**Kick-off: tubular ROV for flooded pipes**

Small inspection contractors and water utilities need to see inside flooded culverts, penstocks and tunnels without sending divers. We will build them a tubular, tethered underwater robot with a camera and lights. It is a middle-priced tool: cost matters, but a lost vehicle costs the customer more. We expect to sell 20 a year.

**It must**
- work in a pipe of 450 mm clear bore and fit a transport case 1,000 mm long inside;
- weigh no more than 16 kg in air;
- work down to 300 m, in fresh water and in the sea, at 0 to 40 °C, sealed to IP68;
- make 1 m/s ahead in still water while towing 300 m of neutrally buoyant tether, 7.6 mm thick;
- run for two hours on its own 14.8 V supply at the 120 W of a slow inspection;
- turn its view at least 80° up and 80° down from level, so that the pilot sees crown and floor;
- give at least 2,500 lm ahead.

**Tether.** The customers' tethers end in a four-pole connector and a separate strength member with an 8 mm shackle. The vehicle must take a 450 N pull straight astern on that shackle, because crews recover a stuck vehicle by its tether. The connector itself must carry none of it.

**In the field.** Crews work from a van or a small boat. With the hull closed they must be able to recharge the vehicle, change a damaged propeller, and set the buoyancy for fresh or salt water.

**Who builds it.** A small subsea workshop. There is no money for moulds at this volume, and the lathe takes short work only.

Please come back with a layout, the loads behind it and an honest list of what remains to be proved.

---

**What the pipe, the depth and the tether ask**

- Depth: 300 m of water is 3 MPa.
- Drag at 1 m/s: the vehicle's whole envelope, 0.37 × 0.19 m with a coefficient of 1.2, gives 42 N. The tether has 7.2 m² of skin; at a friction coefficient of 0.01 it adds 36 N. Together that is 78 N.
- Energy: 120 W for 2 h is 240 Wh.
- Recovery: 450 N astern, over three times the vehicle's weight.

**Decisions**

1. **The pressure tube is also the backbone.** A frame outside the thrusters needs about 25 mm a side for bars and clearance. That makes the vehicle about 421 mm wide and leaves 15 mm a side in the pipe. With everything clamped to the tube it is 371 mm wide.

2. **Eight equal thrusters, four along the hull and four vertical.** I expect about 45 N from each. Two horizontal units would give 90 N against 78 N, which is too close; four give up to 180 N. Setting them at 45° would add sideways motion but cut thrust ahead to 127 N and blow on the hull. In this pipe there is under 40 mm a side to move into, so they stay parallel. The bow pair discharges forward and the stern pair aft, so two always work in their better direction. Four vertical units control heave, pitch and roll.

3. **Hull tube: 6061-T6, Ø140 × 5 mm, 588 mm long.** Elastic buckling is 2E/(1−ν²) × (t/D)³ = 155 GPa × (5/135)³ = 7.9 MPa, or 2.6 times the working pressure. An acrylic tube would need a wall of about 13 mm for the same margin. Its 114 mm bore would not pass the 128 mm bulkheads.

4. **Ends that push themselves shut.** Each flange has two O-rings in a 132 mm bore. Pressure puts 41 kN on 638 mm² of tube end, 64 MPa. Two M4 screws keep each flange in at the surface, where the stern pair also carries the tether's pull. The dome is acrylic, R60 × 5; its membrane stress is 3 × 60/(2 × 5) = 18 MPa. The 14 mm stern cap carries all 14 ports, so the bow opens without touching a cable.

5. **Flooded motors.** A dry motor needs a shaft seal at 3 MPa. On a 5 mm shaft that pressure also pushes inward with 59 N, more than the thrust. Here water runs through the motor, its windings are epoxy-coated, and the shaft turns in two PPS bushes. A 45 N jet through the propeller's annulus takes 79 W. The motor gives 0.35 N·m × 366 rad/s = 128 W, so the propeller must reach 62% efficiency. It is driven directly at 3,500 rpm.

6. **Clamp rings and shoes.** Four printed ASA rings grip the tube through a rubber strip, so the hull needs no holes for them. I estimate 480 N round the hoop; 2π × 480 × 0.4 gives 1.2 kN of hold against 90 N from two thrusters. Each duct is screwed to a shoe that hooks behind the ring's lip and takes two M4 screws from outside.

7. **Buoyancy set by plates.** Two resin-filled floats sit aft of the middle. Stainless plates hang under both bow rings and the last ring. One plate more on each of the six stacks takes off 1.6 N. Sea water adds about 3.6 N, so two more on each stack nearly cancel it.

8. **One tray on the stern cap.** Three acetal bulkheads and eight rods carry two decks. The 18 Ah battery, 14.8 × 18 = 266 Wh, slides out at the bow. Eight speed controllers sit on an aluminium plate screwed to the water-cooled cap.

9. **Camera and lamps.** A micro servo tilts the camera ±90°. About 40 g at 30 mm needs 0.012 N·m, and the servo is rated at 0.06 N·m. Two lamps of 1,500 lm sit on the bow ring's shoulders.

10. **Tether post.** Its eye is 160 mm behind the cap, aft of the cable loops, so a tether that pulls from astern clears them. The socket sits on its own bracket and takes no pull.

**Cables**

Each thruster and lamp has a 5.5 mm cable potted into its own fitting. In the resin the cores are bared and flooded with solder, so water in a cut jacket stops there. Wraps, clips and ties lead the cables past the propellers to loops behind the stern, which let the cap draw back. The battery's main leads are twisted to keep their field off the compass.

**Making 20 a year without moulds**

- Tube: sawn from drawn stock, then faced and bored standing on the mill, since it is too long for the lathe; seal bores honed.
- Flanges, cap, dome, dome ring, fittings and lamp bodies: turned, with milling where holes or flats need it.
- Rings, floats, shoes, feet, motor bases and lamp mounts: printed in ASA. Rings lie on their side, so the hoop load follows the layers.
- Ducts, nose cones and propellers: printed in tough resin, for smooth water surfaces.
- Bulkheads, decks, plates, brackets and heat sink: laser-cut, bent where needed.
- Tie rods, rotor bells and shafts: turned; the shafts' journals are ground.
- Battery guides and the camera's mount: printed in PETG.
- Power board: our own four-layer circuit board.
- Bought: stators, magnet rings, bushes, controllers, battery, computer, autopilot, modem, camera, servo, LEDs, lenses, sensors, connectors, seals and screws.

**Order of assembly**

1. Pot and pressure-test every cable fitting.
2. Build the thrusters, each with its shoe, and the lamps.
3. Slide floats and rings onto the tube, align them, pinch the rings and tighten the floats' set screws; add plates and feet.
4. Build the tray onto the stern cap and bench-test it.
5. Slide the tray in from the stern and the battery from the bow; fit the camera and close the bow.
6. Hook on the thrusters, clamp the lamps, secure the cables, and trim in a tank.

To change a propeller, undo three screws outside the duct, draw the motor out through the inlet and undo two more.

**Check against the brief**

- 450 mm pipe: met. The outermost points lie on a circle of about 372 mm, leaving 39 mm a side.
- 1,000 mm case: met, 861 mm from dome to tether eye.
- 16 kg: not shown yet. The budget is 13 kg, but I estimate 14.5 litres displaced, so a neutrally trimmed vehicle will end nearer 14.5 kg, and 14.9 kg with the plates for the sea. The volume must be worked out from the model and the first vehicle weighed.
- 300 m and IP68: to be tested. Of the metal parts the stern cap has the least margin; the acrylic dome's buckling and creep at 40 °C still have to be worked out. A plain disc held at the tube wall sees 1.24 × 3 × (67/14)² = 85 MPa; the ports leave 12.8 of each 23 mm, which raises it to about 153 MPa against a yield of 240 MPa, a margin of 1.57. The flange under it helps. A 12 mm cap would save about 0.1 kg, but it would see 208 MPa, and 240/208 leaves a margin of only 1.15 for a hull with a lithium battery inside. At 15 mm the port fittings' 20 mm shanks would have no thread left beyond their 5 mm nuts. In the sea 300 m is 30.2 bar, just past the end of a 30 bar depth sensor, so this one reads to 100 bar, though more coarsely.
- Corrosion in the sea: to be tested. A zinc anode sits on the stern cap, but the rotor bells are 430 steel under paint; if that fails a soak, they need a better coating.
- 1 m/s with tether: to be tested; up to 180 N expected against 78 N in open water. In the 450 mm pipe the envelope fills 44% of the bore; the higher drag there must be calculated first.
- Two hours at 120 W: met at room temperature, 266/120 = 2.2 h; missed at 0 °C, where the cells may give only 80%: 0.8 × 266/120 = 1.8 h. Before any vehicle is sold, the pack must grow to at least 240/0.8 = 300 Wh, its final size set by a test of the cells at 0 °C. With cells as dense as now it becomes 237 × 300/266 = 267 mm long where the tray has 250 mm, so the middle bulkhead must let it through into the free space under the power deck. That bulkhead is also the pack's end stop, so a new stop further aft has to be worked out, and the trim for a heavier pack. The model doesn't have the larger pack and its way through yet. Full thrust ahead, about 1,070 W, empties the battery in 15 minutes.
- View 80° up and down: met, ±90° of travel. At 80° the middle of the picture passes 11 mm ahead of the dome ring. The ring hides part of the view behind that, and at a full 90° it reaches the middle.
- 2,500 lm ahead: to be tested. The LEDs are rated at 3,000 lm together, before the losses in reflector and lens. If these exceed a sixth, brighter LEDs must go in.
- 450 N astern: met by the post and its screws. Each of the post's M5 screws takes 225 N, and near the surface so does each M4 locking screw of the stern flange, 26 MPa in shear against about 118 MPa for soft 316. The connector carries none while its lead is slack, so we must ask how long the customers' tails are. Pulled square upward, the post's root sees 101 MPa and each M5 screw about 4.8 kN, so crews should pull from astern.
- Recharging with the hull closed: met, through the tether socket's second pair.
- Propeller change with the hull closed: met. One screw of each vertical thruster faces its neighbour, about 30 mm away, and needs a short key. The stern horizontal motors hang on short leads, whose clips may have to come off first.
- Fresh or salt trim with the hull closed: met by plates from outside; final count set in a tank.
- 0 to 40 °C: to be tested. In 40 °C water at full thrust I expect the controllers' plate near 72 °C.
- No moulds: met, by the methods above.
- Short lathe: the longest turned piece is the 257 mm tie rod, but the 588 mm tube and a boring head must fit under the mill's spindle. The workshop has to confirm both.
- Cost: not costed; parts and hours must be priced before release.

**Trade-offs I accept**

- The vehicle cannot move sideways.
- The 80 A main fuse feeds four thrusters at full power, not eight, so the autopilot must share out the current.
- Its centre of mass lies only about 6 mm below that of buoyancy, so the vertical thrusters must hold its attitude.
- The thrust bush carries about 0.8 MPa at 1.4 m/s and will wear, faster in sand. Its life stays open: a wear run must set when to change it, or call for a wider thrust face.
- A whole thruster unhooks from outside, but replacing one means opening the stern, because its cable's fitting is held by a nut inside the cap.

design.py (build123d, millimetres) builds the pieces and their assembly, and ends with product, the parts list, where each made piece names the folder of its shop programs. Its other words: bodies: what moves as one, the first standing still; joins: how the copies of a body hold; joints: a tree, each at 0 in the pose drawn; flexible: thin and springy; cables: drawn only; order: each copy with the way it comes from, and how far; show: about six seconds of the product at work; yearly: how many are made in a year; spec: the ratings, loads, sizes and flows of such a product; drives: what moves each axis; balances: it walks, flies, swims or balances. Part 1 of 4:

FILE: design.py
"""Tubular pipeline inspection ROV: one pressure tube, four clamp rings, eight flooded thrusters, two lamps and a tilting camera."""
import math

from build123d import *


# Sizes on the vehicle: x from the middle of the tube toward the bow, y to port, z up from the hull axis. As it stands, the bow points to -Y.
AXIS_HEIGHT = 90
SIDES = (-1, 1)  # starboard, port
PITCH = {2: 0.4, 2.5: 0.45, 3: 0.5, 4: 0.7, 5: 0.8, 6: 1}
CLEAR = {2: 2.4, 2.5: 2.9, 3: 3.4, 4: 4.5, 5: 5.5}
PILOT = {2.2: 1.9, 2.9: 2.5}  # for tapping screws in plastics
INSERT_D, M4_INSERT_D, INSERT_L, LONG_INSERT_L = 4, 5, 6, 8  # heat-set inserts, M3 and M4
BONDED_INSERT_D, BONDED_INSERT_HOLE = 4.6, 4.8  # M3 inserts set in epoxy: over the knurl, and their drilled hole
DRILL_POINT = 140
EDGE, THREAD_LEAD = 0.5, 0.7  # lead-ins and broken edges
BOND = 0.04  # primer under potting
BEND_R = 1.25  # inside radius of a bend, in thicknesses
PRINT_PLAY, CUT_PLAY = 0.3, 0.2  # on each side of a printed or a laser-cut fit

# Pressure hull
TUBE_D, TUBE_WALL, TUBE_END = 140, 5, 294  # drawn seamless tube EN 754-7; the seal bores take 1 mm a side out of it
LAND_D, LAND_L, LAND_LEAD = 132, 30, 1.7  # H7 seal bores and their lead-in
MOUTH_D, MOUTH_L, MOUTH_PLAY = 134, 10, 0.2  # the O-rings pass the holes of the locking screws untouched
FLANGE_T, FLANGE_BORE, PRY_STEP = 10, 110, 1.5  # a blade in the step lifts the flange out
SPIGOT_D, SPIGOT_L, SPIGOT_BORE, SPIGOT_STEP = 131.85, 28, 121, 11
SEAL_GROOVES, SEAL_GROOVE_W, SEAL_GROOVE_D = (14.5, 22), 4, 127.3  # for O-rings 125 x 3, which sit on the root stretched by 2% and are drawn so
FACE_GROOVE_R, FACE_GROOVE_W, FACE_GROOVE_DEPTH = 61.7, 2.7, 1.5  # for O-rings 121 x 2, outboard of the dome's wall
LOCK_IN, LOCK_ANGLES, LOCK_DEPTH = 7, (240, 300), 8
LOCK_R = (MOUTH_D - MOUTH_PLAY) / 2
BOLT_R, BOLT_COUNT, BOLT_START, BOLT_DEPTH = 66, 8, 22.5, 7
DOME_R, DOME_WALL, DOME_CENTRE, DOME_BLEND, DOME_FLANGE_D, DOME_HOLE = 60, 5, 8, 1.5, 139.6, 3.8
RETAINER_D, RETAINER_BORE, RETAINER_SKIRT, RETAINER_T, RETAINER_RIM, RETAINER_RIM_BORE, RETAINER_ROUND = 147, 122, 8, 5, 15, 136, 4
SCALLOP_D, SCALLOP_R = 6, BOLT_R + 0.3  # room for the screw heads in the dome ring's rim
CAP_T, CAP_SEAT_D, SCREW_SEAT_D, POST_TAP = 14, 6.2, 6.5, 8.7
PORT_THREAD_D, PORT_HOLE, PORT_GROOVE_R, PORT_GROOVE_W, PORT_GROOVE_DEPTH = 10, 10.2, 7, 2, 1.15  # M10 ports
PORT_PITCH, PORT_ROWS, PORT_SIDE = 23, (22, 42), 43  # the band between the rows takes the heat sink and the tether anchor
PENETRATOR_D, PENETRATOR_AF, PENETRATOR_COLLAR, PENETRATOR_L = 19, 16, 4, 20
CABLE_GLAND, TETHER_GLAND = (18, 10, 16, 6.5), (20, 12, 18, 6.5)  # head, cup, depth of the cup, bore for the cores
STRIPPED_L, CORE_SPREAD = 6, 1.7  # a jacket ends this far above its cup's floor, and its cores go on apart at this radius
ANCHOR_T, ANCHOR_FOOT_T, ANCHOR_FOOT_W, ANCHOR_ROOT_W, ANCHOR_NECK_W = 15, 9, 44, 18, 10
ANCHOR_EYE, ANCHOR_EYE_D, ANCHOR_BOSS_D = 160, 8.5, 22  # for the pin of an 8 mm shackle
ANCHOR_Z, ANCHOR_PITCH, ANCHOR_TAP = -4, 30, 8.4
BRACKET_L, BRACKET_W, BRACKET_T, BRACKET_FLANGES, DRIVER_HOLE = 66, 42, 3, (20, 30), 6
BRACKET_Z, BRACKET_SCREW_Z, BRACKET_PITCH, SOCKET_Z, SOCKET_SHANK = -72, -58, 30, -53, 14
ANODE_AT, ANODE_AF, ANODE_L, ANODE_STUD = (36, -42), 17, 12, 7

# Clamp rings, floats and feet
RING_STATIONS = (274, 174, -172, -274)
RING_D, RING_BORE, RING_W, RING_ROUND = 160, 140.3, 40, 2.5
PYLON_Y, PYLON_TOP, PYLON_ROUND, PYLON_BED = 83, 22, 4, 76.5
SHOE_TOP, SHOE_BOTTOM, SHOE_HOOK, SHOE_TIP, SHOE_POCKET, SHOE_SEAT = 15, -40.5, 3, 0.8, 1, 2
SHOE_SCREW_AT, SHOE_SLANT, SHOE_PITCH, SHOE_GRIP = (80.5, -36), 35, 13, 7  # the screws slant down, so that a driver passes duct and nose cone
KEY_H, KEY_ENDS = 2, (-28, 10)  # a V-rib locates each shoe along the hull
MOUNT_ANGLE, MOUNT_PITCH, MOUNT_INSERT_R = 42, 10, 71  # three accessory holes on each shoulder
PINCH_Z, PINCH_HALF, PINCH_SLIT, PINCH_PITCH, PINCH_BOTTOM = -84.5, 10, 3, 20, -89.5
LINER_W, LINER_T, LINER_SQUEEZE, LINER_GAP = 8, 3, 0.5, 4  # the gap at the slit is in degrees
FLOAT_D, FLOAT_BORE, FLOAT_W, FLOAT_WALL, FLOAT_ROUND = 180, 141, 58, 2, 4
GREEN_FLOAT_X, BLACK_FLOAT_X = -113, -224
FLOAT_INSERT_R, FLOAT_SCREW_L = 71, 16  # the M6 set screw's nylon tip keeps the steel off the tube's anodising
FOOT_Y, FOOT_L, FOOT_W, FOOT_PITCH, LUG_Z = 72, 68, 22, 28, -44
FOOT_CAP_T, BALLAST_T, BALLAST_COUNT = 3, 3, 4
FOOT_SEAT, LUG_HOLE_DEPTH = 24, 25  # the same screws hold two plates more or fewer on each stack, but only one fewer on the starboard stern stack, where they would meet the holes' ends
FOOT_H = AXIS_HEIGHT + LUG_Z - FOOT_CAP_T - BALLAST_COUNT * BALLAST_T
STERN_LUG_Z, STERN_PLATE_Y, STERN_PLATE_SIZE, STERN_PLATE_PITCH, STERN_PLATE_AHEAD = -62, 64, (78, 23), 20, 19
STERN_PLATES = (3, 5)  # two more to port, against the battery's leads to starboard

# Thruster: z runs with the flow from the duct's inlet, the mounting pad faces +x
DUCT_L, DUCT_R, THROAT_R, EXIT_R, EXIT_WALL, LIP_R, DUCT_CREASE = 50, 50.5, 40.5, 47.5, 2.5, 47, 20
PAD_X, PAD_Z, PAD_SIZE, PAD_PITCH = 52, 30, 28, 19  # four M3 on a 19 mm square
THRUSTER_Y = PYLON_Y - SHOE_POCKET + PAD_X
HUB_D, CONE_WALL, DRAIN_D = 40, 2, 1.5
STRUT_T, STRUT_START, TAIL_START, TAIL_TIP = 3, 41.5, 37, 72
NOTCH_W, NOTCH_R, ARM_SCREW_Z, ARM_SCREW_ANGLES = 11, 48, 9, (90, 180, 270)  # the fourth arm only sits in its seat
LEDGE_W, LEDGE_R, LEDGE_Z, LEDGE_SLOT = 13, 51.5, (15, 22), (1.5, 10, 2)  # a slotted ledge closes each notch
ARM_T, ARM_TIP_W, ARM_TIP_ROOT, ARM_TIP_R, ARM_TIP_Z = 3.6, 8, 37.5, 43.5, (4, 14)
ARM_PLAY, ARM_LEAD = 0.2, 0.8  # on each side of the arms' tips, and their lead-in
BASE_FRONT, BASE_WEB, BASE_REAR, BASE_PILOT, WELL_D = -10, -6, 4, 1.5, 34
NOSE_TIP, NOSE_SHOULDER, NOSE_SCREW_R, NOSE_SEAT, NOSE_BOSS_D = -40, -17, 13.5, -16, 8
NOSE_VENT_W, NOSE_VENT_END = 3, -12
CABLE_D, CORE_D = 5.5, 1.9  # polyurethane jacket, and one of three cores: 1.3 mm2 (16 AWG, 125 C) to a thruster, 0.34 mm2 to a lamp
CABLE_PORT_Z, CABLE_PORT_ANGLE, SPOUT_D, SPOUT_END = -3.5, 45, 10, 31
SPOUT_BORE, SPOUT_LIP, SPOUT_PLAY, SPOUT_START, POTTING_TOP = 7, 2, 0.2, 11, 3.5
BEARING_TUBE_D, BEARING_TUBE_END, BEARING_FLAT = 11.7, 23.5, 5.15  # the stator is bonded on, centred from the bushes
BUSH_D, BUSH_L, BUSH_FLANGE_D, BUSH_FLANGE_T, BUSH_PLAY = 7, 5, 11, 1, 0.08
THRUST_WASHER_D, THRUST_WASHER_T = 10, 0.5  # DIN 988
STATOR_D, STATOR_BORE, STATOR_FLAT, STATOR_Z, STATOR_L, AIR_GAP = 28, 12, 5.3, 8, 14, 0.5
BELL_D, BELL_START, BELL_FLOOR, BELL_END, BELL_BORE = 36, 6, 25.2, 31, 32  # the wall is the back iron of the magnets
SHAFT_D, SHAFT_START, SHAFT_FLAT, SHAFT_FLAT_W = 5, -19, 2.1, 5
SHAFT_SEAT, SHAFT_KNURL = 5.5, 5.58  # a knurled press fit in the bell
COLLAR_D, COLLAR_L, COLLAR_Z = 10, 6, -14.2  # DIN 705 A5
PROP_R, PROP_PITCH, PROP_START, PROP_DISC, PROP_END, PROP_SCREW_R, BLADE_Z = 39.5, 80, 5, 34, 36, 9, 23
BLADE_ROWS = ((14, 24, 3), (22, 27, 2.6), (31, 23, 2), (41, 13, 1.4))  # radius, chord, thickness
BLADE_EDGE, FLUSH_D = 0.8, 6.5
BASE_TURNS = (0, -90, 0, 0, 0, -90, 0, -90)  # each spout points inboard, toward its bundle
BLADE_PHASE = (40, 85, 60, 0, 55, 80, 30, 0)

# Lamp: z runs with the beam from the housing's rear face
LAMP_X, LAMP_R = 241, 111
LAMP_D, LAMP_L, LAMP_REAR_BORE, LAMP_FRONT_BORE, LAMP_WEB = 38, 60, 24, 26, (38, 44)
LAMP_THREAD, LAMP_THREAD_START, LAMP_GROOVE_R, LAMP_SCREW_R, LED_SCREW_R = 38, 48, 15.2, 15.5, 9
LAMP_CAP_T, LAMP_SPIGOT_L, LAMP_GLAND_D, LAMP_GLAND_L, LAMP_GLAND_BORE = 4, 12, 10, 4, 7.5
LAMP_SPIGOT_D, LAMP_LEAD_IN, LED_LEAD_HOLE, LED_PAD = 23.9, 1.2, 4, (9, 6)
LAMP_CUP_DEPTH, LAMP_CABLE_BORE, LED_DRIVER_L = 16, 6.5, 16
LAMP_GLAND = (LAMP_CAP_T + LAMP_GLAND_L, LAMP_GLAND_BORE, LAMP_CUP_DEPTH, LAMP_CABLE_BORE)
FLUTE_D, FLUTE_DEPTH, FLUTE_L = 6, 1.2, 17
LAMP_CAP_GROOVE = (21.6, 2.5, 2.15)  # root diameter, start, width
BEZEL_D, BEZEL_START, BEZEL_END, BEZEL_MOUTH, BEZEL_THREAD_END, BEZEL_BEVEL = 43, 43, 68, 33, 62, 1.5
BEZEL_SKIRT_BORE, BEZEL_THREAD_START = 38.3, 50.5
BEZEL_GROOVES, BEZEL_GROOVE_W, BEZEL_GROOVE_DEPTH = (46, 49.5, 53, 56.5), 1.1, 0.8
LENS_D, LENS_T, LENS_CROWN = 36.5, 5, 7
CLAMP_AFT, CLAMP_FORE, CLAMP_FLAT, CLAMP_EAR, CLAMP_EAR_T, CLAMP_GAP = -14, 9, 21.5, 28.5, 3.5, 0.5
CLAMP_SCREWS = [(x, z) for x in (-24.6, 24.6) for z in (-9, 4)]
SADDLE_W, SADDLE_FOOT_W, SADDLE_FOOT_FORE, SADDLE_FOOT_TOP = 22, 28, 16, -22
SADDLE_TOE, SADDLE_TOE_TOP, CLAMP_ROUND = 23, -28, 2
SADDLE_SEAT = 4  # the heads of the saddle's screws lie under the lamp

# Electronics tray
POST_L, ROD_R, ROD_ANGLES, ROD_D, ROD_L, ROD_STUD, ROD_TAP = 60, 50, (36, 144, 216, 324), 7, 244, 13, 9
BULKHEAD_D, BULKHEAD_T, WINDOW_R, TOMMY_D, WAVE_T = 128, 6, 54, 3, 0.5
CAP_X = -TUBE_END - FLANGE_T
BULKHEAD_X = [CAP_X + POST_L + k * (ROD_L + BULKHEAD_T) for k in range(3)]
AFT_BAY, FORE_BAY = (x + BULKHEAD_T + ROD_L / 2 for x in BULKHEAD_X[:2])
DECK_W, DECK_T, DECK_TOP, DECK_WINDOW, TAB_Y, TAB_W, TAB_L = 112, 2, -3, 50, 46, 14, 2.8
DECK_UNDER = DECK_TOP - DECK_T
ESC_X, ESC_Y, ESC_SIZE = -200, (-33, -11, 11, 33), (35, 19, 6)
BULLET_D, BULLET_L, BULLET_PITCH = 4.6, 8, 5.5
SINK_T, SINK_TOP, SINK_W, SINK_NECK, SINK_FOOT, SINK_SCREW_Z, SINK_PITCH = 5, 13, 88, (38, 64), 25, -5, 48
SINK_L = ESC_X + ESC_SIZE[0] / 2 - CAP_X
POWER_WINDOWS, POWER_WINDOW_SIZE = (-194, -60), (72, 84)
STANDOFF_L, PCB_T, STACK_L = 10, 1.6, 18
BOARD_Z = DECK_TOP + STANDOFF_L
POWER_X, POWER_ENDS, POWER_W = -72, (-83, 65), 88
POWER_HOLES = [(-63, 0), *((x, s * y) for x, y in ((-79, 40.5), (-36, 37), (60, 37)) for s in SIDES)]
ESC_ROWS, FUSE_ROWS, OUTLET_Y, BATTERY_TERMINAL = (-68.5, -57.5), (-78, -48), (-28.5, -11.5, 11.5, 28.5), (57, 26.5)
POWER_SOCKETS = {"charge": (29, -14), "starboard lamp": (-22, -32), "port lamp": (-22, 32), "regulator": (-7, -32), "modem": (6, -32),
                 "autopilot": (40, -32), "switch": (-7, 32), "aft leak": (32, 32), "fore leak": (45, 32)}
XT60, JST = (0, 3.6, 0), (-1.1, 0.9, 0)  # from the middle of each plug to its plus lead
MODEM_AT, MODEM_SIZE, MODEM_PITCH = (82, 12), (60, 42), (53, 35)
REGULATOR_AT, REGULATOR_SIZE = (128, -38), (44, 22, 12)
COMPUTER_X, COMPUTER_SIZE, COMPUTER_PITCH = 208, (85, 56), (58, 49)  # Raspberry Pi hole pattern
AUTOPILOT_SIZE, SHELF_SIZE, SHELF_SHIFT = (68, 42, 15), (76, 56), -4
SHELF_Z = BOARD_Z + PCB_T + STACK_L
BATTERY_SIZE, BATTERY_ROUND, BATTERY_PLAY, BATTERY_Z, BATTERY_STOP = (237, 68, 40), 6, 0.5, -52, -34
BATTERY_PAD = (18, 50, 20)  # the gate squeezes it to 13
TRAY_FRONT = BULKHEAD_X[2] + BULKHEAD_T
BATTERY_X = TRAY_FRONT - BATTERY_SIZE[0] / 2
GUIDE_X, GUIDE_W, GUIDE_WALL, GUIDE_BAR, GUIDE_PITCH, GUIDE_LEAD = (40, 165), 20, 2, (90, 9), 82, 1
GATE_W, GATE_Z, GATE_ROUND, GATE_BAR, GATE_SCREW_Z, GATE_PITCH, GATE_NOTCH = 70, (-50, -13), 10, 10, -18, 96, (23, 17)
INLET_AT, INLET_BODY, INLET_FLANGE, INLET_PITCH = (-38, 13), (23, 12, 20), (40, 14, 3), 32  # XT90 panel socket
PIN_D, PIN_PITCH, PLUG_NOSE, PLUG_GRIP = 4.5, 11, (20, 9, 10), (22, 11, 18)  # XT90 plug
MAIN_LEAD_D, PACK_LEADS, MAIN_TIE_X = 6.3, ((-28, -37), (-28, -29)), (75, 180)  # 8 AWG; minus, plus
TWIST_X, TWIST_LAY, TWIST_TURNS = 235, 10 * MAIN_LEAD_D, 3  # the main leads are twisted, which keeps their field off the autopilot's compass
TWIST_STEP, TWIST_RUN_IN, TWIST_CREST = 60, 240, 60  # degrees of twist: between corner points, until the pair reaches its rod, and where it touches it
PROBE_SIZE, AFT_PROBE, FORE_PROBE = (7, 5, 1.6), (0, -51.5), (0, -60)
CAMERA_LEAD_HOLE, SERVO_LEAD_HOLE = (-22, 36), (22, 24)
SERVO_LANE = (27, SERVO_LEAD_HOLE[1])  # outboard of the camera's swing

# Camera
TILT_X, ARM_Y, CAMERA_ARM_T, CAMERA_ARM_H, CAMERA_ARM_NOSE = 318, 13, 7, 20, 12.5
CAMERA_FOOT_W, CAMERA_FOOT_T, CAMERA_FOOT_SCREWS = 26, 4, [(33, -6), (33, 6)]
SERVO_CASE, SERVO_AXIS, SERVO_EARS, SERVO_PITCH, SERVO_EAR_T = (22.8, 12.2), 6.1, 32.3, 27.8, 2.5
SERVO_UP, SERVO_DOWN, SERVO_COLLAR, SERVO_SPLINE, SERVO_TOP = 6.8, 15.9, 10.8, 4.8, 13.8
SERVO_TEETH, SERVO_TAP = 21, 4
SERVO_MID = SERVO_AXIS - SERVO_CASE[0] / 2
HORN_TOP, HORN_T, HORN_REACH, HORN_W = 15, 1.5, 12, 7.2
CRADLE_BACK, CRADLE_T, CRADLE_SIZE, CRADLE_LUG = 14, 3, 42, (-5.5, -0.5)
CAMERA_SIZE, CAMERA_PITCH, CAMERA_STACK, CAMERA_LENS_D, CAMERA_L = 38, 34, 7.6, 14, 29  # 38 mm board camera with an M12 lens
FRAME_POST, FRAME_T = 7, 2.4

# Cable runs outside, as corner points (x, y, height); they hang differently on each side
BILGE_LANE, PAIR_LANE, TIE_X = (86, -52), (93.5, -41.2), -335  # behind the stern thrusters
CLIP_LANE, CLIP_SCREW_Z, CLIP_PITCH, CLIP_ENDS = (84.2, -68), -52, 24, (-166, -286)  # under them
CLIP_X = (RING_STATIONS[2] - CLIP_PITCH / 2, RING_STATIONS[3] + CLIP_PITCH / 2)
BUNDLE_RUNS = {-1: ([(98, 98, 27), (70, 98, 29), (10, 98, 10), (-56, 103, -12), (-138, 110, -63)],
                    [(-364, *BILGE_LANE), (-378, 47, -26), (-374, 118, 2), (-412, 126, 0), (-448, 98, 0), (-452, 56, -2), (-412, 34, 8), (-380, 34, 8)]),
               1: ([(90, 86, -34), (50, 83, -42), (0, 84, -46)],
                   [(-380, *BILGE_LANE), (-452, 4, -46), (-470, -42, 8), (-444, -34, 48), (-440, -6, 56), (-420, 22, 58), (-416, 34, 8), (-380, 34, 8)])}
PAIR_RUNS = {-1: [(-378, *PAIR_LANE), (-398, 64, -48), (-428, 48, -26), (-418, 74, 22), (-416, 52, 64), (-394, 2, 56), (-398, 19, 12), (-412, 20, -29), (-378, 20, -29)],
             1: [(-364, *PAIR_LANE), (-364, 70, -4), (-352, 54, 40), (-352, 26, 76), (-390, 14, 76), (-396, 56, 30), (-408, 53, -22), (-408, 20, -29), (-378, 20, -29)]}
BILGE_STRAIGHT, PAIR_STRAIGHT, PAIR_LAY, BUNDLE_LAY = (-320, -334, -342), (-326, -342), {-1: 180, 1: 0}, {-1: 0, 1: 0}
THRUSTER_LEADS = {-1: [[(236, 86, 20), (224, 88, 58), (172, 88, 46)], [], [(-110, 95, -7), (-66, 80, 41)], []],
                  1: [[(220, 75, 0), (212, 77, 29), (137, 80, 30), (120, 75, -31)], [], [], []]}
THRUSTER_LEAD_OUT = {-1: ((48, 68), (56,), (83,), (44,)), 1: ((48, 68), (56,), (56,), (44,))}  # radii along the way out of each base
LEAD_JOINS, LEAD_RUN_IN = {-1: -96, 1: -163}, 24  # where a stern horizontal thruster's lead joins its bundle
LEAD_RISE = [(-278, 89.5, -60.5), (-303, 93, -43)]  # and where it leaves for the stern pair
LAMP_LEADS = {-1: [(165, 92, 58)], 1: [(156, 92, 58), (122, 86, -25)]}
BUNDLE_SPREAD, BUNDLE_SLOTS = 3.2, (-100, 140, -130, 50, 20)  # where each thruster's cable and the lamp's lies in its bundle
TETHER_D, TETHER_CORE_D = 7.6, 1.6
TETHER_LOOP = [(-363, 0, PORT_ROWS[0]), (-361, 3, 70), (-336, -50, 66), (-335, -82, 38), (-333, -70, -25), (-343, -40, SOCKET_Z), (-345, 0, SOCKET_Z)]
WRAP_BORE, WRAP_T, WRAP_PITCH, WRAP_STEP, WRAP_STEPS_WIDE = 11.9, 0.6, 9, 1.5, 5
MARKER_AT, MARKER_L, MARKER_BORE, MARKER_T = 183, 30, 13.4, 0.5
CLIP_W, CLIP_T, TIE_W, TIE_T, GRIP_D = 10, 1.2, 7.6, 1.5, WRAP_BORE + 2 * WRAP_T - 0.2  # clips and ties squeeze the wrap
LEAD_TIE_W, LEAD_TIE_T, LEAD_APART = 3.6, 1, (GRIP_D + CABLE_D) / 2

LOW = (Align.CENTER, Align.CENTER, Align.MIN)
CUT = Mode.SUBTRACT


def polar(r, angle):
    return r * math.cos(math.radians(angle)), r * math.sin(math.radians(angle))


def circle_of(r, count, start=0):
    return [polar(r, start + 360 * k / count) for k in range(count)]


def corners(pitch_x, pitch_y, at=(0, 0)):
    return [(at[0] + i * pitch_x / 2, at[1] + j * pitch_y / 2) for i in SIDES for j in SIDES]


BOLTS = circle_of(BOLT_R, BOLT_COUNT, BOLT_START)
RODS = [polar(ROD_R, a) for a in ROD_ANGLES]
SCALLOPS = circle_of(SCALLOP_R, BOLT_COUNT, BOLT_START)
THRUSTER_PORTS = [(s * y, z) for y, z in ((PORT_PITCH, PORT_ROWS[0]), (PORT_SIDE, PORT_PITCH / 2), (PORT_PITCH, -PORT_ROWS[0]), (PORT_PITCH / 2, -PORT_ROWS[1])) for s in SIDES]
LAMP_PORTS = [(s * PORT_SIDE, -PORT_PITCH / 2) for s in SIDES]
DEPTH_PORT, TETHER_PORT = ((0, s * PORT_ROWS[0]) for s in SIDES)
SWITCH_PORT, VENT_PORT = ((s * PORT_PITCH / 2, PORT_ROWS[1]) for s in SIDES)
CABLE_PORTS = [*THRUSTER_PORTS, *LAMP_PORTS]
PORTS = [*CABLE_PORTS, TETHER_PORT, DEPTH_PORT, SWITCH_PORT, VENT_PORT]
SINK_SCREWS, ANCHOR_SCREWS, BRACKET_SCREWS = ([(s * pitch / 2, z) for s in SIDES]
                                              for pitch, z in ((SINK_PITCH, SINK_SCREW_Z), (ANCHOR_PITCH, ANCHOR_Z), (BRACKET_PITCH, BRACKET_SCREW_Z)))
CAP_INNER_TAPS, CAP_OUTER_TAPS = RODS + SINK_SCREWS, [(-y, z) for y, z in (*BRACKET_SCREWS, ANODE_AT)]
FLUTES = circle_of((LAMP_D + FLUTE_D) / 2 - FLUTE_DEPTH, 4, 45)
FOOT_SCREWS, STERN_PLATE_SCREWS = circle_of(FOOT_PITCH / 2, 2), circle_of(STERN_PLATE_PITCH / 2, 2)
CORES, TETHER_CORES = circle_of(CORE_SPREAD, 3, -30), circle_of(CORE_SPREAD, 4, -45)
GUIDE_SCREWS = [(x, s * GUIDE_PITCH / 2) for x in GUIDE_X for s in SIDES]
GATE_SCREWS = [(s * GATE_PITCH / 2, GATE_SCREW_Z) for s in SIDES]
INLET_SCREWS, INLET_PINS = ([(INLET_AT[0] + s * pitch / 2, INLET_AT[1]) for s in SIDES] for pitch in (INLET_PITCH, PIN_PITCH))
TWIST_AXIS = Vector(RODS[1]) - Vector(polar(ROD_D / 2 + MAIN_LEAD_D, TWIST_CREST))  # under the upper starboard rod
LAMP_SCREWS = circle_of(LAMP_SCREW_R, 3, 90)
LED_SCREWS = circle_of(LED_SCREW_R, 2)
PROP_SCREWS, FLUSH_HOLES = circle_of(PROP_SCREW_R, 2), circle_of(PROP_SCREW_R, 2, 90)
NOSE_SCREWS, NOSE_BOSSES = circle_of(NOSE_SCREW_R, 2, 90), circle_of(NOSE_SCREW_R, 4)
POWER_POSTS = [(POWER_X + x, y) for x, y in POWER_HOLES]
MODEM_POSTS = corners(*MODEM_PITCH, MODEM_AT)
COMPUTER_POSTS = corners(*COMPUTER_PITCH, (COMPUTER_X, 0))


# Features that many pieces share

def half_section(*points):
    """The section of a round piece from (radius, z) points; a third number rounds that corner."""
    with BuildSketch(Plane.XZ, mode=Mode.PRIVATE) as section:
        Polygon(*[p[:2] for p in points], align=None)
        for r, z, *radius in points:
            if radius:
                fillet(section.vertices().sort_by_distance((r, z, 0))[0], radius[0])
    return section.sketch


def round_bar(d, z0, z1, mode=Mode.ADD, at=((0, 0),)):
    with Locations(*[(x, y, min(z0, z1)) for x, y in at]):
        Cylinder(d / 2, abs(z1 - z0), align=LOW, mode=mode)


def block(xs, ys, zs, mode=Mode.ADD):
    with Locations((sum(xs) / 2, sum(ys) / 2, sum(zs) / 2)):
        Box(*(abs(b - a) for a, b in (xs, ys, zs)), mode=mode)


def facing(origin, z_dir, x_dir=None):
    return Plane(origin=origin, x_dir=x_dir, z_dir=z_dir).location


def radial(r, angle, z=0, inward=False):
    """A place at radius r whose z points away from the axis."""
    return facing((*polar(r, angle), z), (*polar(-1 if inward else 1, angle), 0), (0, 0, 1))


def point_length(d):
    return d / 2 / math.tan(math.radians(DRILL_POINT / 2))


def tap_drill(d, depth):
    """Diameter and full depth of the drilled hole under a blind thread."""
    return d - PITCH[d], depth + 2 * PITCH[d]


def tapped_hole(d, depth):
    """A blind thread down from each current location."""
    core, deep = tap_drill(d, depth)
    round_bar(d, -depth, 0, CUT)
    round_bar(core, -deep, 0, CUT)
    with Locations((0, 0, -deep - point_length(core))):
        Cone(0, core / 2, point_length(core), align=LOW, mode=CUT)


def ring_groove(r, width, z, depth, at=((0, 0),)):
    with BuildSketch(Plane.XY.offset(z), mode=Mode.PRIVATE) as rings:
        with Locations(*at):
            Circle(r + width / 2)
            Circle(r - width / 2, mode=CUT)
    extrude(rings.sketch, amount=-depth, mode=CUT)


def cross_holes(d, x0, x1, places, level):
    """Holes along x at (y, height), in a piece whose z = 0 lies at that level."""
    with Locations(Plane.YZ.location):
        round_bar(d, x0, x1, CUT, [(y, abs(z - level)) for y, z in places])


def bent_strip(length, width, t, flanges):
    """Sheet along x with a flange turned up at x = 0, and a second one at the far end."""
    with BuildSketch(Plane.XZ, mode=Mode.PRIVATE) as section:
        Rectangle(length, t, align=Align.MIN)
        for end, inward, high in zip((0, length), (t, -t), flanges):
            with Locations((end + inward / 2, high / 2)):
                Rectangle(t, high)
            fillet(section.vertices().sort_by_distance((end + inward, t, 0))[0], BEND_R * t)
            fillet(section.vertices().sort_by_distance((end, 0, 0))[0], (BEND_R + 1) * t)
    extrude(section.sketch, amount=width / 2, both=True)


def band(t, *rounds):
    """The section of a strap drawn tight round circles (x, y, diameter)."""
    with BuildSketch(mode=Mode.PRIVATE) as strap:
        for grow, mode in ((t, Mode.ADD), (0, CUT)):
            make_hull([Edge.make_circle(d / 2 + grow, Plane((x, y, 0))) for x, y, d in rounds], mode=mode)
    return strap.sketch


def ogive(r, start, shoulder, tip):
    """The section of a fairing: straight from start to shoulder, then curved to a blunt point."""
    way = math.copysign(1, tip - start)
    with BuildSketch(Plane.XZ, mode=Mode.PRIVATE) as section:
        with BuildLine():
            Polyline((0, tip), (0, start), (r, start), (r, shoulder))
            Bezier((r, shoulder), (r, (shoulder + tip) / 2), (0.45 * r, tip - way * 0.1 * r), (0, tip))
        make_face()
    return section.sketch


# Pressure hull

def make_hull_tube():
    mouth, land, bore = MOUTH_D / 2, LAND_D / 2, TUBE_D / 2 - TUBE_WALL
    end = [(r, TUBE_END - depth) for r, depth in ((TUBE_D / 2, 0), (mouth, 0), (mouth, MOUTH_L), (land, MOUTH_L + LAND_LEAD), (land, LAND_L), (bore, LAND_L))]
    with BuildPart() as tube:
        revolve(half_section(*end, *[(r, -z) for r, z in end[::-1]]), Axis.Z)
        with Locations(*[radial(TUBE_D / 2, a, s * (TUBE_END - LOCK_IN)) for a in LOCK_ANGLES for s in SIDES]):
            round_bar(CLEAR[4], -2 * TUBE_WALL, 1, CUT)
    return tube.part


FLANGE_SHOULDER = [(TUBE_D / 2, PRY_STEP), (TUBE_D / 2 - PRY_STEP, PRY_STEP), (TUBE_D / 2 - PRY_STEP, 0), (LOCK_R, 0), (LOCK_R, -MOUTH_L), (SPIGOT_D / 2, -MOUTH_L - 1)]


def make_seal_flange():
    spigot, root, outer, bore = SPIGOT_D / 2, SEAL_GROOVE_D / 2, TUBE_D / 2, FLANGE_BORE / 2
    grooves = [(r, -z + way * SEAL_GROOVE_W / 2) for z in SEAL_GROOVES for r, way in ((spigot, 1), (root, 1), (root, -1), (spigot, -1))]
    with BuildPart() as flange:
        revolve(half_section((bore, FLANGE_T), (outer - EDGE, FLANGE_T), (outer, FLANGE_T - EDGE), *FLANGE_SHOULDER, *grooves,
                             (spigot, 1 - SPIGOT_L), (spigot - 1, -SPIGOT_L), (SPIGOT_BORE / 2, -SPIGOT_L), (SPIGOT_BORE / 2, -SPIGOT_STEP), (bore, -SPIGOT_STEP)), Axis.Z)
        ring_groove(FACE_GROOVE_R, FACE_GROOVE_W, FLANGE_T, FACE_GROOVE_DEPTH)
        with Locations(*[(x, y, FLANGE_T) for x, y in BOLTS]):
            tapped_hole(3, BOLT_DEPTH)
        with Locations(*[radial(LOCK_R, a, -LOCK_IN) for a in LOCK_ANGLES]):
            tapped_hole(4, LOCK_DEPTH)
    return flange.part


DOME_OUTSIDE = [(DOME_R, DOME_WALL, DOME_BLEND), (DOME_FLANGE_D / 2, DOME_WALL), (DOME_FLANGE_D / 2, 0)]


def make_dome():
    with BuildPart() as dome:
        revolve(half_section((0, DOME_CENTRE), (DOME_R, DOME_CENTRE), *DOME_OUTSIDE, (0, 0)), Axis.Z)
        with Locations((0, 0, DOME_CENTRE)):
            Sphere(DOME_R, arc_size1=0, align=LOW)
            Sphere(DOME_R - DOME_WALL, arc_size1=0, align=LOW, mode=CUT)
        round_bar(2 * (DOME_R - DOME_WALL), 0, DOME_CENTRE, CUT)
        round_bar(DOME_HOLE, 0, DOME_WALL, CUT, BOLTS)
    return dome.part


RETAINER_OUTSIDE = [(RETAINER_D / 2, RETAINER_RIM, RETAINER_ROUND), (RETAINER_D / 2, -RETAINER_SKIRT, 2.5)]
RETAINER_RECESS = [(RETAINER_RIM_BORE / 2, RETAINER_RIM, 1.2), (RETAINER_RIM_BORE / 2, DOME_WALL + RETAINER_T), (RETAINER_BORE / 2, DOME_WALL + RETAINER_T)]
RETAINER_SEAT = [(TUBE_D / 2 + 0.15 + EDGE, -RETAINER_SKIRT), (TUBE_D / 2 + 0.15, EDGE - RETAINER_SKIRT), (TUBE_D / 2 + 0.15, DOME_WALL), (RETAINER_BORE / 2 + 1, DOME_WALL), (RETAINER_BORE / 2, DOME_WALL + 1)]


def make_dome_ring():
    with BuildPart() as ring:
        revolve(half_section(*RETAINER_OUTSIDE, *RETAINER_SEAT, *RETAINER_RECESS[::-1]), Axis.Z)
        round_bar(CLEAR[3], DOME_WALL, DOME_WALL + RETAINER_T, CUT, BOLTS)
        round_bar(SCALLOP_D, DOME_WALL + RETAINER_T, RETAINER_RIM, CUT, SCALLOPS)
    return ring.part


def make_stern_cap():
    with BuildPart() as cap:
        round_bar(TUBE_D, 0, CAP_T)
        chamfer(cap.edges().filter_by(GeomType.CIRCLE), EDGE)
        round_bar(PORT_HOLE, 0, CAP_T, CUT, PORTS)
        ring_groove(PORT_GROOVE_R, PORT_GROOVE_W, CAP_T, PORT_GROOVE_DEPTH, PORTS)
        with Locations(*[(x, y, CAP_T) for x, y in BOLTS]):
            CounterBoreHole(CLEAR[3] / 2, CAP_SEAT_D / 2, CAP_T - FLANGE_T)
        with Locations(*[facing((x, y, 0), (0, 0, -1)) for x, y in CAP_INNER_TAPS], *[(x, y, CAP_T) for x, y in CAP_OUTER_TAPS]):
            tapped_hole(4, POST_TAP)
        with Locations(*[(x, y, CAP_T) for x, y in ANCHOR_SCREWS]):
            tapped_hole(5, ANCHOR_TAP)
    return cap.part


def port_fitting(head):
    """An M10 x 1 bulkhead bolt with spanner flats; its head bears on z = 0."""
    r, shank = PENETRATOR_D / 2, PORT_THREAD_D / 2
    revolve(half_section((0, head), (r - 1, head), (r, head - 1), (r, 0), (shank, 0), (shank, THREAD_LEAD - PENETRATOR_L),
                         (shank - THREAD_LEAD, -PENETRATOR_L), (0, -PENETRATOR_L)), Axis.Z)
    for s in SIDES:
        block((-r, r), (s * PENETRATOR_AF / 2, s * (r + 1)), (PENETRATOR_COLLAR, head), CUT)


def penetrator(head, cup, depth, bore):
    """The water presses the plug of resin onto the cup's floor."""
    with BuildPart() as bolt:
        port_fitting(head)
        round_bar(bore, -PENETRATOR_L, head, CUT)
        round_bar(cup, head - depth, head, CUT)
        chamfer(bolt.edges().group_by(Axis.Z)[0].sort_by(SortBy.LENGTH)[0], EDGE)  # spares the cores
    return bolt.part


def make_penetrator():
    return penetrator(*CABLE_GLAND)


def make_tether_penetrator():
    return penetrator(*TETHER_GLAND)


def jacket_end(gland):
    head, _, depth, _ = gland
    return head - depth + STRIPPED_L


def make_potting(gland, shank, cable_d=CABLE_D, core_d=CORE_D, cores=CORES):
    """A water block that fills cup and bore. It closes the jacket's cut end and lies round each core. In the cup each core is bared
    for 4 mm and its strands are flooded with solder, so water in a nicked cable or a flooded lamp gets no further"""
    head, cup, depth, bore = gland
    with BuildPart() as potting:
        round_bar(cup - BOND, head - depth, head)
        round_bar(bore - BOND, -shank, head - depth)
        round_bar(cable_d + BOND, jacket_end(gland), head, CUT)
        round_bar(core_d + BOND, -shank, jacket_end(gland), CUT, cores)
    return potting.part


def make_depth_sensor():
    with BuildPart() as sensor:
        port_fitting(9)
        round_bar(4, 7, 9, CUT)  # face of the pressure cell
    return sensor.part


def make_power_switch():
    """The knob turns in its body; both are drawn as one"""
    with BuildPart() as switch:
        port_fitting(10)
        round_bar(15, 10, 24)
        round_bar(3, 12, 24, CUT, circle_of(8, 8))  # grip of the knob
    return switch.part


def make_vent_plug():
    """The plug unscrews for the vacuum test and to let the ends be drawn; it is drawn as one with its body"""
    with BuildPart() as vent:
        port_fitting(10)
        round_bar(13, 10, 18)
    return vent.part


def make_tether_anchor():
    """A post that carries the eye for the tether's strength member aft of all cable loops, between the centres of mass and buoyancy.
    Its pull goes through cap and flange into the tube. The full 450 N square across it gives 100 MPa at the root"""
    with BuildPart() as anchor:
        with BuildSketch() as outline:
            Rectangle(ANCHOR_FOOT_T, ANCHOR_FOOT_W, align=(Align.MIN, Align.CENTER))
            Polygon((ANCHOR_FOOT_T, -ANCHOR_ROOT_W / 2), (ANCHOR_EYE, -ANCHOR_NECK_W / 2), (ANCHOR_EYE, ANCHOR_NECK_W / 2), (ANCHOR_FOOT_T, ANCHOR_ROOT_W / 2), align=None)
            with Locations((ANCHOR_EYE, 0)):
                Circle(ANCHOR_BOSS_D / 2)
            fillet(outline.vertices().filter_by_position(Axis.X, ANCHOR_EYE / 2, ANCHOR_EYE), 10)
            fillet(outline.vertices().filter_by_position(Axis.X, 1, ANCHOR_EYE / 2), 1.5)
        extrude(amount=ANCHOR_T)
        round_bar(ANCHOR_EYE_D, 0, ANCHOR_T, CUT, [(ANCHOR_EYE, 0)])
        cross_holes(CLEAR[5], 0, ANCHOR_FOOT_T, ANCHOR_SCREWS, ANCHOR_Z - ANCHOR_T / 2)
    return anchor.part


def make_socket_bracket():
    """Holds the tether socket under the cable loops, facing aft, and comes out with the stern cap.
    The socket drops into an open slot with its lead and nut on, so nothing is threaded through the bracket"""
    with BuildPart() as bracket:
        bent_strip(BRACKET_L, BRACKET_W, BRACKET_T, BRACKET_FLANGES)
        cross_holes(CLEAR[4], 0, BRACKET_T, BRACKET_SCREWS, BRACKET_Z)
        cross_holes(DRIVER_HOLE, BRACKET_L - BRACKET_T, BRACKET_L, BRACKET_SCREWS, BRACKET_Z)
        cross_holes(PORT_HOLE, BRACKET_L - BRACKET_T, BRACKET_L, [(0, SOCKET_Z)], BRACKET_Z)
        block((BRACKET_L - BRACKET_T, BRACKET_L), (-PORT_HOLE / 2, PORT_HOLE / 2), (SOCKET_Z - BRACKET_Z, BRACKET_FLANGES[1]), CUT)
    return bracket.part


def make_tether_socket():
    with BuildPart() as socket:
        round_bar(10, -SOCKET_SHANK, 0)
        round_bar(17, 0, 6)
        round_bar(15, 6, 26)
        round_bar(2, 18, 26, CUT, circle_of(4, 4))
    return socket.part


def make_anode():
    """Wastes in place of the bare threads of cap and flanges"""
    with BuildPart() as anode:
        with BuildSketch():
            RegularPolygon(ANODE_AF / 2, 6, major_radius=False)
        extrude(amount=ANODE_L)
        round_bar(4, -ANODE_STUD, 0)
    return anode.part


# Clamp rings, floats and feet: z runs along the hull, y is up

SHOE_SCREWS = [facing((*SHOE_SCREW_AT, s * SHOE_PITCH / 2), (*polar(1, -SHOE_SLANT), 0)) for s in SIDES]
FLANKS = [Rot(0, 180, 0), Rot(0, 0, 0)]  # starboard, port


def pylons(bottom, mode=Mode.ADD):
    with BuildSketch(Plane.XZ.offset(-PYLON_TOP), mode=Mode.PRIVATE) as plan:
        RectangleRounded(2 * PYLON_Y, RING_W, PYLON_ROUND)
    extrude(plan.sketch, amount=PYLON_TOP - bottom, mode=mode)


def shoe_keys(high, bottom, top, mode=Mode.ADD):
    with BuildSketch(Plane.XZ.offset(-top), mode=Mode.PRIVATE) as ribs:
        with GridLocations(2 * PYLON_BED, 0, 2, 1):
            RegularPolygon(high, 4)
    extrude(ribs.sketch, amount=top - bottom, mode=mode)


def clamp_ring(lug_y, lug_z, lug_pitch):
    """The rubber liner is the clamp's spring. The pinch screws are drawn up until the slit has closed from 6 to 3 (0.2 N m over the lock nuts' drag):
    480 N round the hoop, a fifth more or less from 0 to 40 C, 5 MPa under the washers, and a hold of over 1 kN along the wet tube."""
    half = RING_W / 2
    with BuildPart() as ring:
        round_bar(RING_D, -half, half)
        fillet(ring.edges().filter_by(GeomType.CIRCLE), RING_ROUND)
        pylons(lug_z)
        with BuildSketch(*FLANKS):  # the bed of a thruster shoe, under a lip that it hooks behind; the ballast lug lies below
            Polygon((PYLON_BED, lug_z), (PYLON_Y, lug_z), (PYLON_Y, SHOE_TOP + PRINT_PLAY), (PYLON_BED + SHOE_HOOK - PRINT_PLAY, SHOE_TOP + PRINT_PLAY),
                    (PYLON_BED, SHOE_TOP + SHOE_HOOK), align=None)
        extrude(amount=half, both=True, mode=CUT)
        shoe_keys(KEY_H, *KEY_ENDS)
        block((-PINCH_HALF, PINCH_HALF), (PINCH_BOTTOM, -RING_BORE / 2), (-half, half))
        bore, bed, flat = RING_BORE / 2, TUBE_D / 2 + LINER_T - LINER_SQUEEZE, LINER_W / 2 + EDGE
        groove = [(bore, bore - bed - flat), (bed, -flat), (bed, flat), (bore, flat + bed - bore)]  # for the liner
        revolve(half_section((0, -half), (bore + 1, -half), (bore, 1 - half), *groove, (bore, half - 1), (bore + 1, half), (0, half)), Axis.Z, mode=CUT)
        block((-PINCH_SLIT / 2, PINCH_SLIT / 2), (PINCH_BOTTOM, 0), (-half, half), CUT)
        with Locations(*[facing((0, PINCH_Z, s * PINCH_PITCH / 2), (1, 0, 0)) for s in SIDES]):
            round_bar(CLEAR[4], -PINCH_HALF, PINCH_HALF, CUT)
        with Locations(*[flank * seat for flank in FLANKS for seat in SHOE_SCREWS]):
            round_bar(M4_INSERT_D, -SHOE_GRIP - INSERT_L - 1, 0, CUT)
        with Locations(radial(0, MOUNT_ANGLE), radial(0, 180 - MOUNT_ANGLE)):
            round_bar(CLEAR[3], 0, RING_D, CUT, [(k * MOUNT_PITCH, 0) for k in (-1, 0, 1)])
            round_bar(INSERT_D, 0, MOUNT_INSERT_R + INSERT_L, CUT, circle_of(MOUNT_PITCH, 2))  # inserts go in from the bore
        with Locations(*[radial(0, a) for a in LOCK_ANGLES]):  # reach to the flanges' locking screws
            round_bar(8.5, 0, RING_D, CUT, circle_of(half - LOCK_IN, 2))
        with Locations(*[facing((x, lug_z, z), (0, 1, 0)) for x, z in corners(2 * lug_y, lug_pitch)]):
            round_bar(M4_INSERT_D, 0, LONG_INSERT_L + 1.5, CUT)
            round_bar(CLEAR[4], 0, LUG_HOLE_DEPTH, CUT)
    return ring.part


def make_bow_clamp_ring():
    return clamp_ring(FOOT_Y, LUG_Z, FOOT_PITCH)


def make_stern_clamp_ring():
    with BuildPart() as ring:
        add(clamp_ring(STERN_PLATE_Y, STERN_LUG_Z, STERN_PLATE_PITCH))
        with Locations(*[facing((x, CLIP_SCREW_Z, z), (x, 0, 0)) for x, z in corners(2 * PYLON_BED, CLIP_PITCH)]):  # for the cable clips
            round_bar(M4_INSERT_D, -INSERT_L - 1, 0, CUT)
    return ring.part


def make_thruster_shoe():
    """Screwed to its duct on the bench. Its top hooks behind the ring's lip, and two slanted screws from outside wedge it there:
    a thruster comes off and a duct is changed with the hull shut. Full thrust puts 50 N on the hook"""
    (seat_y, seat_z), slope, pocket = SHOE_SCREW_AT, math.tan(math.radians(SHOE_SLANT)), PAD_SIZE / 2 + PRINT_PLAY
    tip = SHOE_TOP + SHOE_HOOK - SHOE_TIP
    with BuildPart() as shoe:
        with BuildSketch():
            Polygon((PYLON_BED, SHOE_BOTTOM), (seat_y + (SHOE_BOTTOM - seat_z) * slope, SHOE_BOTTOM), (PYLON_Y, seat_z + (PYLON_Y - seat_y) / slope),
                    (PYLON_Y, SHOE_TOP), (PYLON_BED + SHOE_HOOK, SHOE_TOP), (PYLON_BED + SHOE_TIP, tip), (PYLON_BED, tip), align=None)
        extrude(amount=RING_W / 2, both=True)
        pylons(SHOE_BOTTOM, Mode.INTERSECT)
        shoe_keys(KEY_H + PRINT_PLAY, KEY_ENDS[0] - SHOE_HOOK, KEY_ENDS[1] + SHOE_HOOK, CUT)
        block((PYLON_Y - SHOE_POCKET, PYLON_Y), (-pocket, SHOE_TOP), (-RING_W / 2, RING_W / 2), CUT)  # a step for the duct's pad
        with Locations(radial(PYLON_BED, 0)):
            round_bar(CLEAR[3], 0, PYLON_Y - PYLON_BED, CUT, corners(PAD_PITCH, PAD_PITCH))
            round_bar(SCREW_SEAT_D, 0, SHOE_SEAT, CUT, corners(PAD_PITCH, PAD_PITCH))
        with Locations(*SHOE_SCREWS):
            round_bar(CLEAR[4], -SHOE_GRIP, 0, CUT)
    return shoe.part


def make_ring_liner():
    """A rubber strip stuck into a ring's bore, drawn at its free thickness"""
    with BuildPart() as liner:
        with BuildSketch(Plane.XZ.rotated((0, 0, LINER_GAP / 2 - 90))):
            with Locations((TUBE_D / 2 - LINER_SQUEEZE + LINER_T / 2, 0)):
                Rectangle(LINER_T, LINER_W)
        revolve(axis=Axis.Z, revolution_arc=360 - LINER_GAP)
    return liner.part

def float_room():
    """The channel inside a float, open aft, less the rib that carries the set screw"""
    inner, outer, half = FLOAT_BORE / 2 + FLOAT_WALL, FLOAT_D / 2 - FLOAT_WALL, FLOAT_W / 2
    with BuildPart(mode=Mode.PRIVATE) as room:
        revolve(half_section((inner, -half), (outer - 3, -half), (outer, 5 - half), (outer, half - FLOAT_WALL, FLOAT_ROUND), (inner, half - FLOAT_WALL)), Axis.Z)
        block((-6, 6), (0, -FLOAT_D), (-half, half), CUT)
    return room.part


def make_float():
    bore, outer, half = FLOAT_BORE / 2, FLOAT_D / 2, FLOAT_W / 2
    with BuildPart() as shell:
        revolve(half_section((bore, EDGE - half), (bore + EDGE, -half), (outer, -half, FLOAT_ROUND), (outer, half - 2.5, FLOAT_ROUND), (outer - 2.5, half),
                             (bore + EDGE, half), (bore, half - EDGE)), Axis.Z)
        add(float_room(), mode=CUT)
        with Locations(radial(0, 270)):
            round_bar(6.4, 0, FLOAT_D, CUT)
            round_bar(7, 0, FLOAT_INSERT_R + 8, CUT)
    return shell.part


def make_float_filling():
    return float_room()


def foot_outline(waist=True):
    """y points outboard. The plates' waist clears the ring's hoop and locates them on it"""
    with BuildSketch(mode=Mode.PRIVATE) as outline:
        SlotOverall(FOOT_L, FOOT_W)
        if waist:
            with Locations((0, math.sqrt((RING_D / 2) ** 2 - LUG_Z ** 2) + PRINT_PLAY - FOOT_Y - FOOT_W / 2)):
                Rectangle(RING_W + 2 * PRINT_PLAY, FOOT_W, mode=CUT)
        with Locations(*FOOT_SCREWS):
            Circle(CLEAR[4] / 2, mode=CUT)
    return outline.sketch


def make_trim_plate():
    with BuildPart() as plate:
        extrude(foot_outline(), amount=BALLAST_T)
    return plate.part


def make_stern_trim_plate():
    """Hangs under the last ring and reaches aft, clear of the black float. Two of these balance four bow plates about the centre of buoyancy,
    so one plate more on each of the six stacks takes off 1.6 N and leaves the pitch alone. As drawn the vehicle lies level and just floats
    in fresh water; with two more on each stack it does so in the sea"""
    with BuildPart() as plate:
        with BuildSketch():
            with Locations((STERN_PLATE_AHEAD - STERN_PLATE_SIZE[0] / 2, 0)):
                RectangleRounded(*STERN_PLATE_SIZE, 5)
        extrude(amount=BALLAST_T)
        round_bar(CLEAR[4], 0, BALLAST_T, CUT, STERN_PLATE_SCREWS)
    return plate.part


def make_ballast_cap():
    with BuildPart() as cap:
        extrude(foot_outline(), amount=FOOT_CAP_T)
    return cap.part


def make_foot():
    with BuildPart() as foot:
        extrude(foot_outline(waist=False), amount=FOOT_H)
        fillet(foot.faces().sort_by(Axis.Z)[0].outer_wire().edges(), 4)
        round_bar(8, 0, FOOT_SEAT, CUT, FOOT_SCREWS)
    return foot.part


# Thruster

def make_duct():
    exit_bore = EXIT_R - EXIT_WALL
    with BuildPart() as duct:
        with BuildSketch(Plane.XZ):
            with BuildLine():
                Bezier((LIP_R, 0), (DUCT_R - 1, 0), (DUCT_R, 3), (DUCT_R, ARM_SCREW_Z))
                Bezier((DUCT_R, ARM_SCREW_Z), (DUCT_R, 15), (DUCT_R - 1, DUCT_CREASE))
                Bezier((DUCT_R - 1, DUCT_CREASE), (EXIT_R, 31), (EXIT_R, DUCT_L - EXIT_WALL / 2))
                ThreePointArc((EXIT_R, DUCT_L - EXIT_WALL / 2), (EXIT_R - EXIT_WALL / 2, DUCT_L), (exit_bore, DUCT_L - EXIT_WALL / 2))
                Bezier((exit_bore, DUCT_L - EXIT_WALL / 2), (THROAT_R, 39), (THROAT_R, 29))
                Line((THROAT_R, 29), (THROAT_R, 16))
                Bezier((THROAT_R, 16), (THROAT_R, 7), (LIP_R - 3, 0), (LIP_R, 0))
            make_face()
        revolve(axis=Axis.Z)
        with Locations(*[Rot(0, 0, a) for a in ARM_SCREW_ANGLES]):  # screw notches
            block((NOTCH_R, DUCT_R + 1), (-NOTCH_W / 2, NOTCH_W / 2), (-1, LEDGE_Z[0]), CUT)
            block((EXIT_R - 1, LEDGE_R), (-LEDGE_W / 2, LEDGE_W / 2), LEDGE_Z)
            with Locations(((NOTCH_R + LEDGE_R) / 2, 0, LEDGE_Z[1] - LEDGE_SLOT[2] / 2)):
                Box(*LEDGE_SLOT, mode=CUT)
        with PolarLocations(0, 4):  # seats for the base's arms
            block((THROAT_R - 2, ARM_TIP_R + ARM_PLAY), (-ARM_TIP_W / 2 - ARM_PLAY, ARM_TIP_W / 2 + ARM_PLAY), (-1, ARM_TIP_Z[1]), CUT)
        with BuildSketch(Plane.YZ.offset(PAD_X)):
            with Locations((0, PAD_Z)):
                RectangleRounded(PAD_SIZE, PAD_SIZE, 4)
        extrude(amount=exit_bore - 1 - PAD_X)
        for k in range(4):
            with BuildSketch(Plane(radial(HUB_D / 2 - 1.5, 45 + 90 * k, (STRUT_START + DUCT_L - 0.5) / 2))):
                SlotOverall(DUCT_L - 0.5 - STRUT_START, STRUT_T)
            extrude(amount=EXIT_R - HUB_D / 2 + 0.3)
        revolve(ogive(HUB_D / 2, TAIL_START, DUCT_L, TAIL_TIP), Axis.Z)
        revolve(ogive(HUB_D / 2 - CONE_WALL, TAIL_START, DUCT_L, TAIL_TIP - CONE_WALL), Axis.Z, mode=CUT)
        round_bar(DRAIN_D, DUCT_L, TAIL_TIP, CUT)  # lets the air out
        with Locations(*[radial(0, a, ARM_SCREW_Z) for a in ARM_SCREW_ANGLES]):
            round_bar(CLEAR[3], THROAT_R, DUCT_R, CUT)
        with Locations(radial(PAD_X, 0, PAD_Z)):
            round_bar(BONDED_INSERT_HOLE, -INSERT_L - 1, 0, CUT, corners(PAD_PITCH, PAD_PITCH))  # the inserts are set in epoxy, which fills their knurl
    return duct.part


SPOUT = radial(0, CABLE_PORT_ANGLE, CABLE_PORT_Z)


def make_thruster_base():
    """It fits the duct a quarter turn either way, so one spout serves port and starboard."""
    hub, tube = HUB_D / 2, BEARING_TUBE_D / 2
    with BuildPart() as base:
        round_bar(HUB_D, BASE_FRONT + BASE_PILOT, BASE_REAR)
        round_bar(HUB_D - 2 * (CONE_WALL + PRINT_PLAY), BASE_FRONT, BASE_REAR)  # pilot for the nose cone
        for k in range(4):  # swept arms
            with BuildSketch(Plane(radial(hub - 1, 90 * k, -2.5))):
                SlotOverall(11, ARM_T)
            with BuildSketch(Plane(radial(THROAT_R + 1, 90 * k, ARM_SCREW_Z))):
                SlotOverall(9, ARM_T + 1)
            loft()
        with BuildPart() as tips:
            with PolarLocations(0, 4):
                block((ARM_TIP_ROOT, ARM_TIP_R), (-ARM_TIP_W / 2, ARM_TIP_W / 2), ARM_TIP_Z)
            chamfer(tips.edges().group_by(Axis.Z)[-1], ARM_LEAD)
        with Locations(SPOUT):
            round_bar(SPOUT_D, WELL_D / 2, SPOUT_END)
        round_bar(WELL_D, BASE_WEB, BASE_REAR, CUT)  # potting well for the leads
        round_bar(NOSE_BOSS_D, BASE_WEB, 0, at=NOSE_BOSSES)
        revolve(half_section((0, BASE_WEB), (tube + 2, BASE_WEB), (tube + 1, STATOR_Z), (tube, STATOR_Z), (tube, BEARING_TUBE_END - EDGE), (tube - EDGE, BEARING_TUBE_END), (0, BEARING_TUBE_END)), Axis.Z)
        block((BEARING_FLAT, tube + 1), (-tube, tube), (STATOR_Z, BEARING_TUBE_END), CUT)  # keys the stator
        round_bar(BUSH_D, BASE_FRONT, BEARING_TUBE_END, CUT)
        round_bar(PILOT[2.9], BASE_FRONT, -1.5, CUT, NOSE_BOSSES)
        with Locations(*[radial(ARM_TIP_R, 90 * k, ARM_SCREW_Z) for k in range(4)]):
            round_bar(INSERT_D, -5, 0, CUT)
        with Locations(SPOUT):  # the lip closes on the jacket and keeps the resin in
            round_bar(SPOUT_BORE, SPOUT_START, SPOUT_END - SPOUT_LIP, CUT)
            round_bar(CABLE_D + SPOUT_PLAY, SPOUT_START, SPOUT_END, CUT)
    return base.part


def make_lead_potting():
    """Covers the splices in the well, and 12 mm of jacket in the spout; the well is first sealed with epoxy."""
    with BuildPart() as potting:
        round_bar(WELL_D, BASE_WEB, POTTING_TOP)
        with Locations(SPOUT):
            round_bar(SPOUT_BORE - BOND, SPOUT_START, SPOUT_END - SPOUT_LIP)
            round_bar(CABLE_D + BOND, WELL_D / 2, SPOUT_END, CUT)
        round_bar(BEARING_TUBE_D, BASE_WEB, POTTING_TOP, CUT)
        round_bar(NOSE_BOSS_D, BASE_WEB, 0, CUT, NOSE_BOSSES)
        add(make_thruster_base(), mode=CUT)
    return potting.part


def make_nose_cone():
    rim = BASE_FRONT + BASE_PILOT
    with BuildPart() as nose:
        revolve(ogive(HUB_D / 2, rim, NOSE_SHOULDER, NOSE_TIP), Axis.Z)
        with BuildPart(mode=CUT):
            revolve(ogive(HUB_D / 2 - CONE_WALL, rim, NOSE_SHOULDER, NOSE_TIP + CONE_WALL), Axis.Z)
            with Locations(*NOSE_SCREWS):  # bosses
                block((-4.5, 4.5), (-5, 5), (NOSE_TIP, BASE_FRONT), CUT)
        round_bar(3.2, NOSE_TIP, rim, CUT, NOSE_SCREWS)
        round_bar(6.2, NOSE_TIP, NOSE_SEAT, CUT, NOSE_SCREWS)
        round_bar(DRAIN_D, NOSE_TIP, NOSE_SHOULDER, CUT)
        block((-HUB_D, HUB_D), (-NOSE_VENT_W / 2, NOSE_VENT_W / 2), (NOSE_VENT_END, rim), CUT)  # nose down, the air leaves here and the collar runs wet
    return nose.part
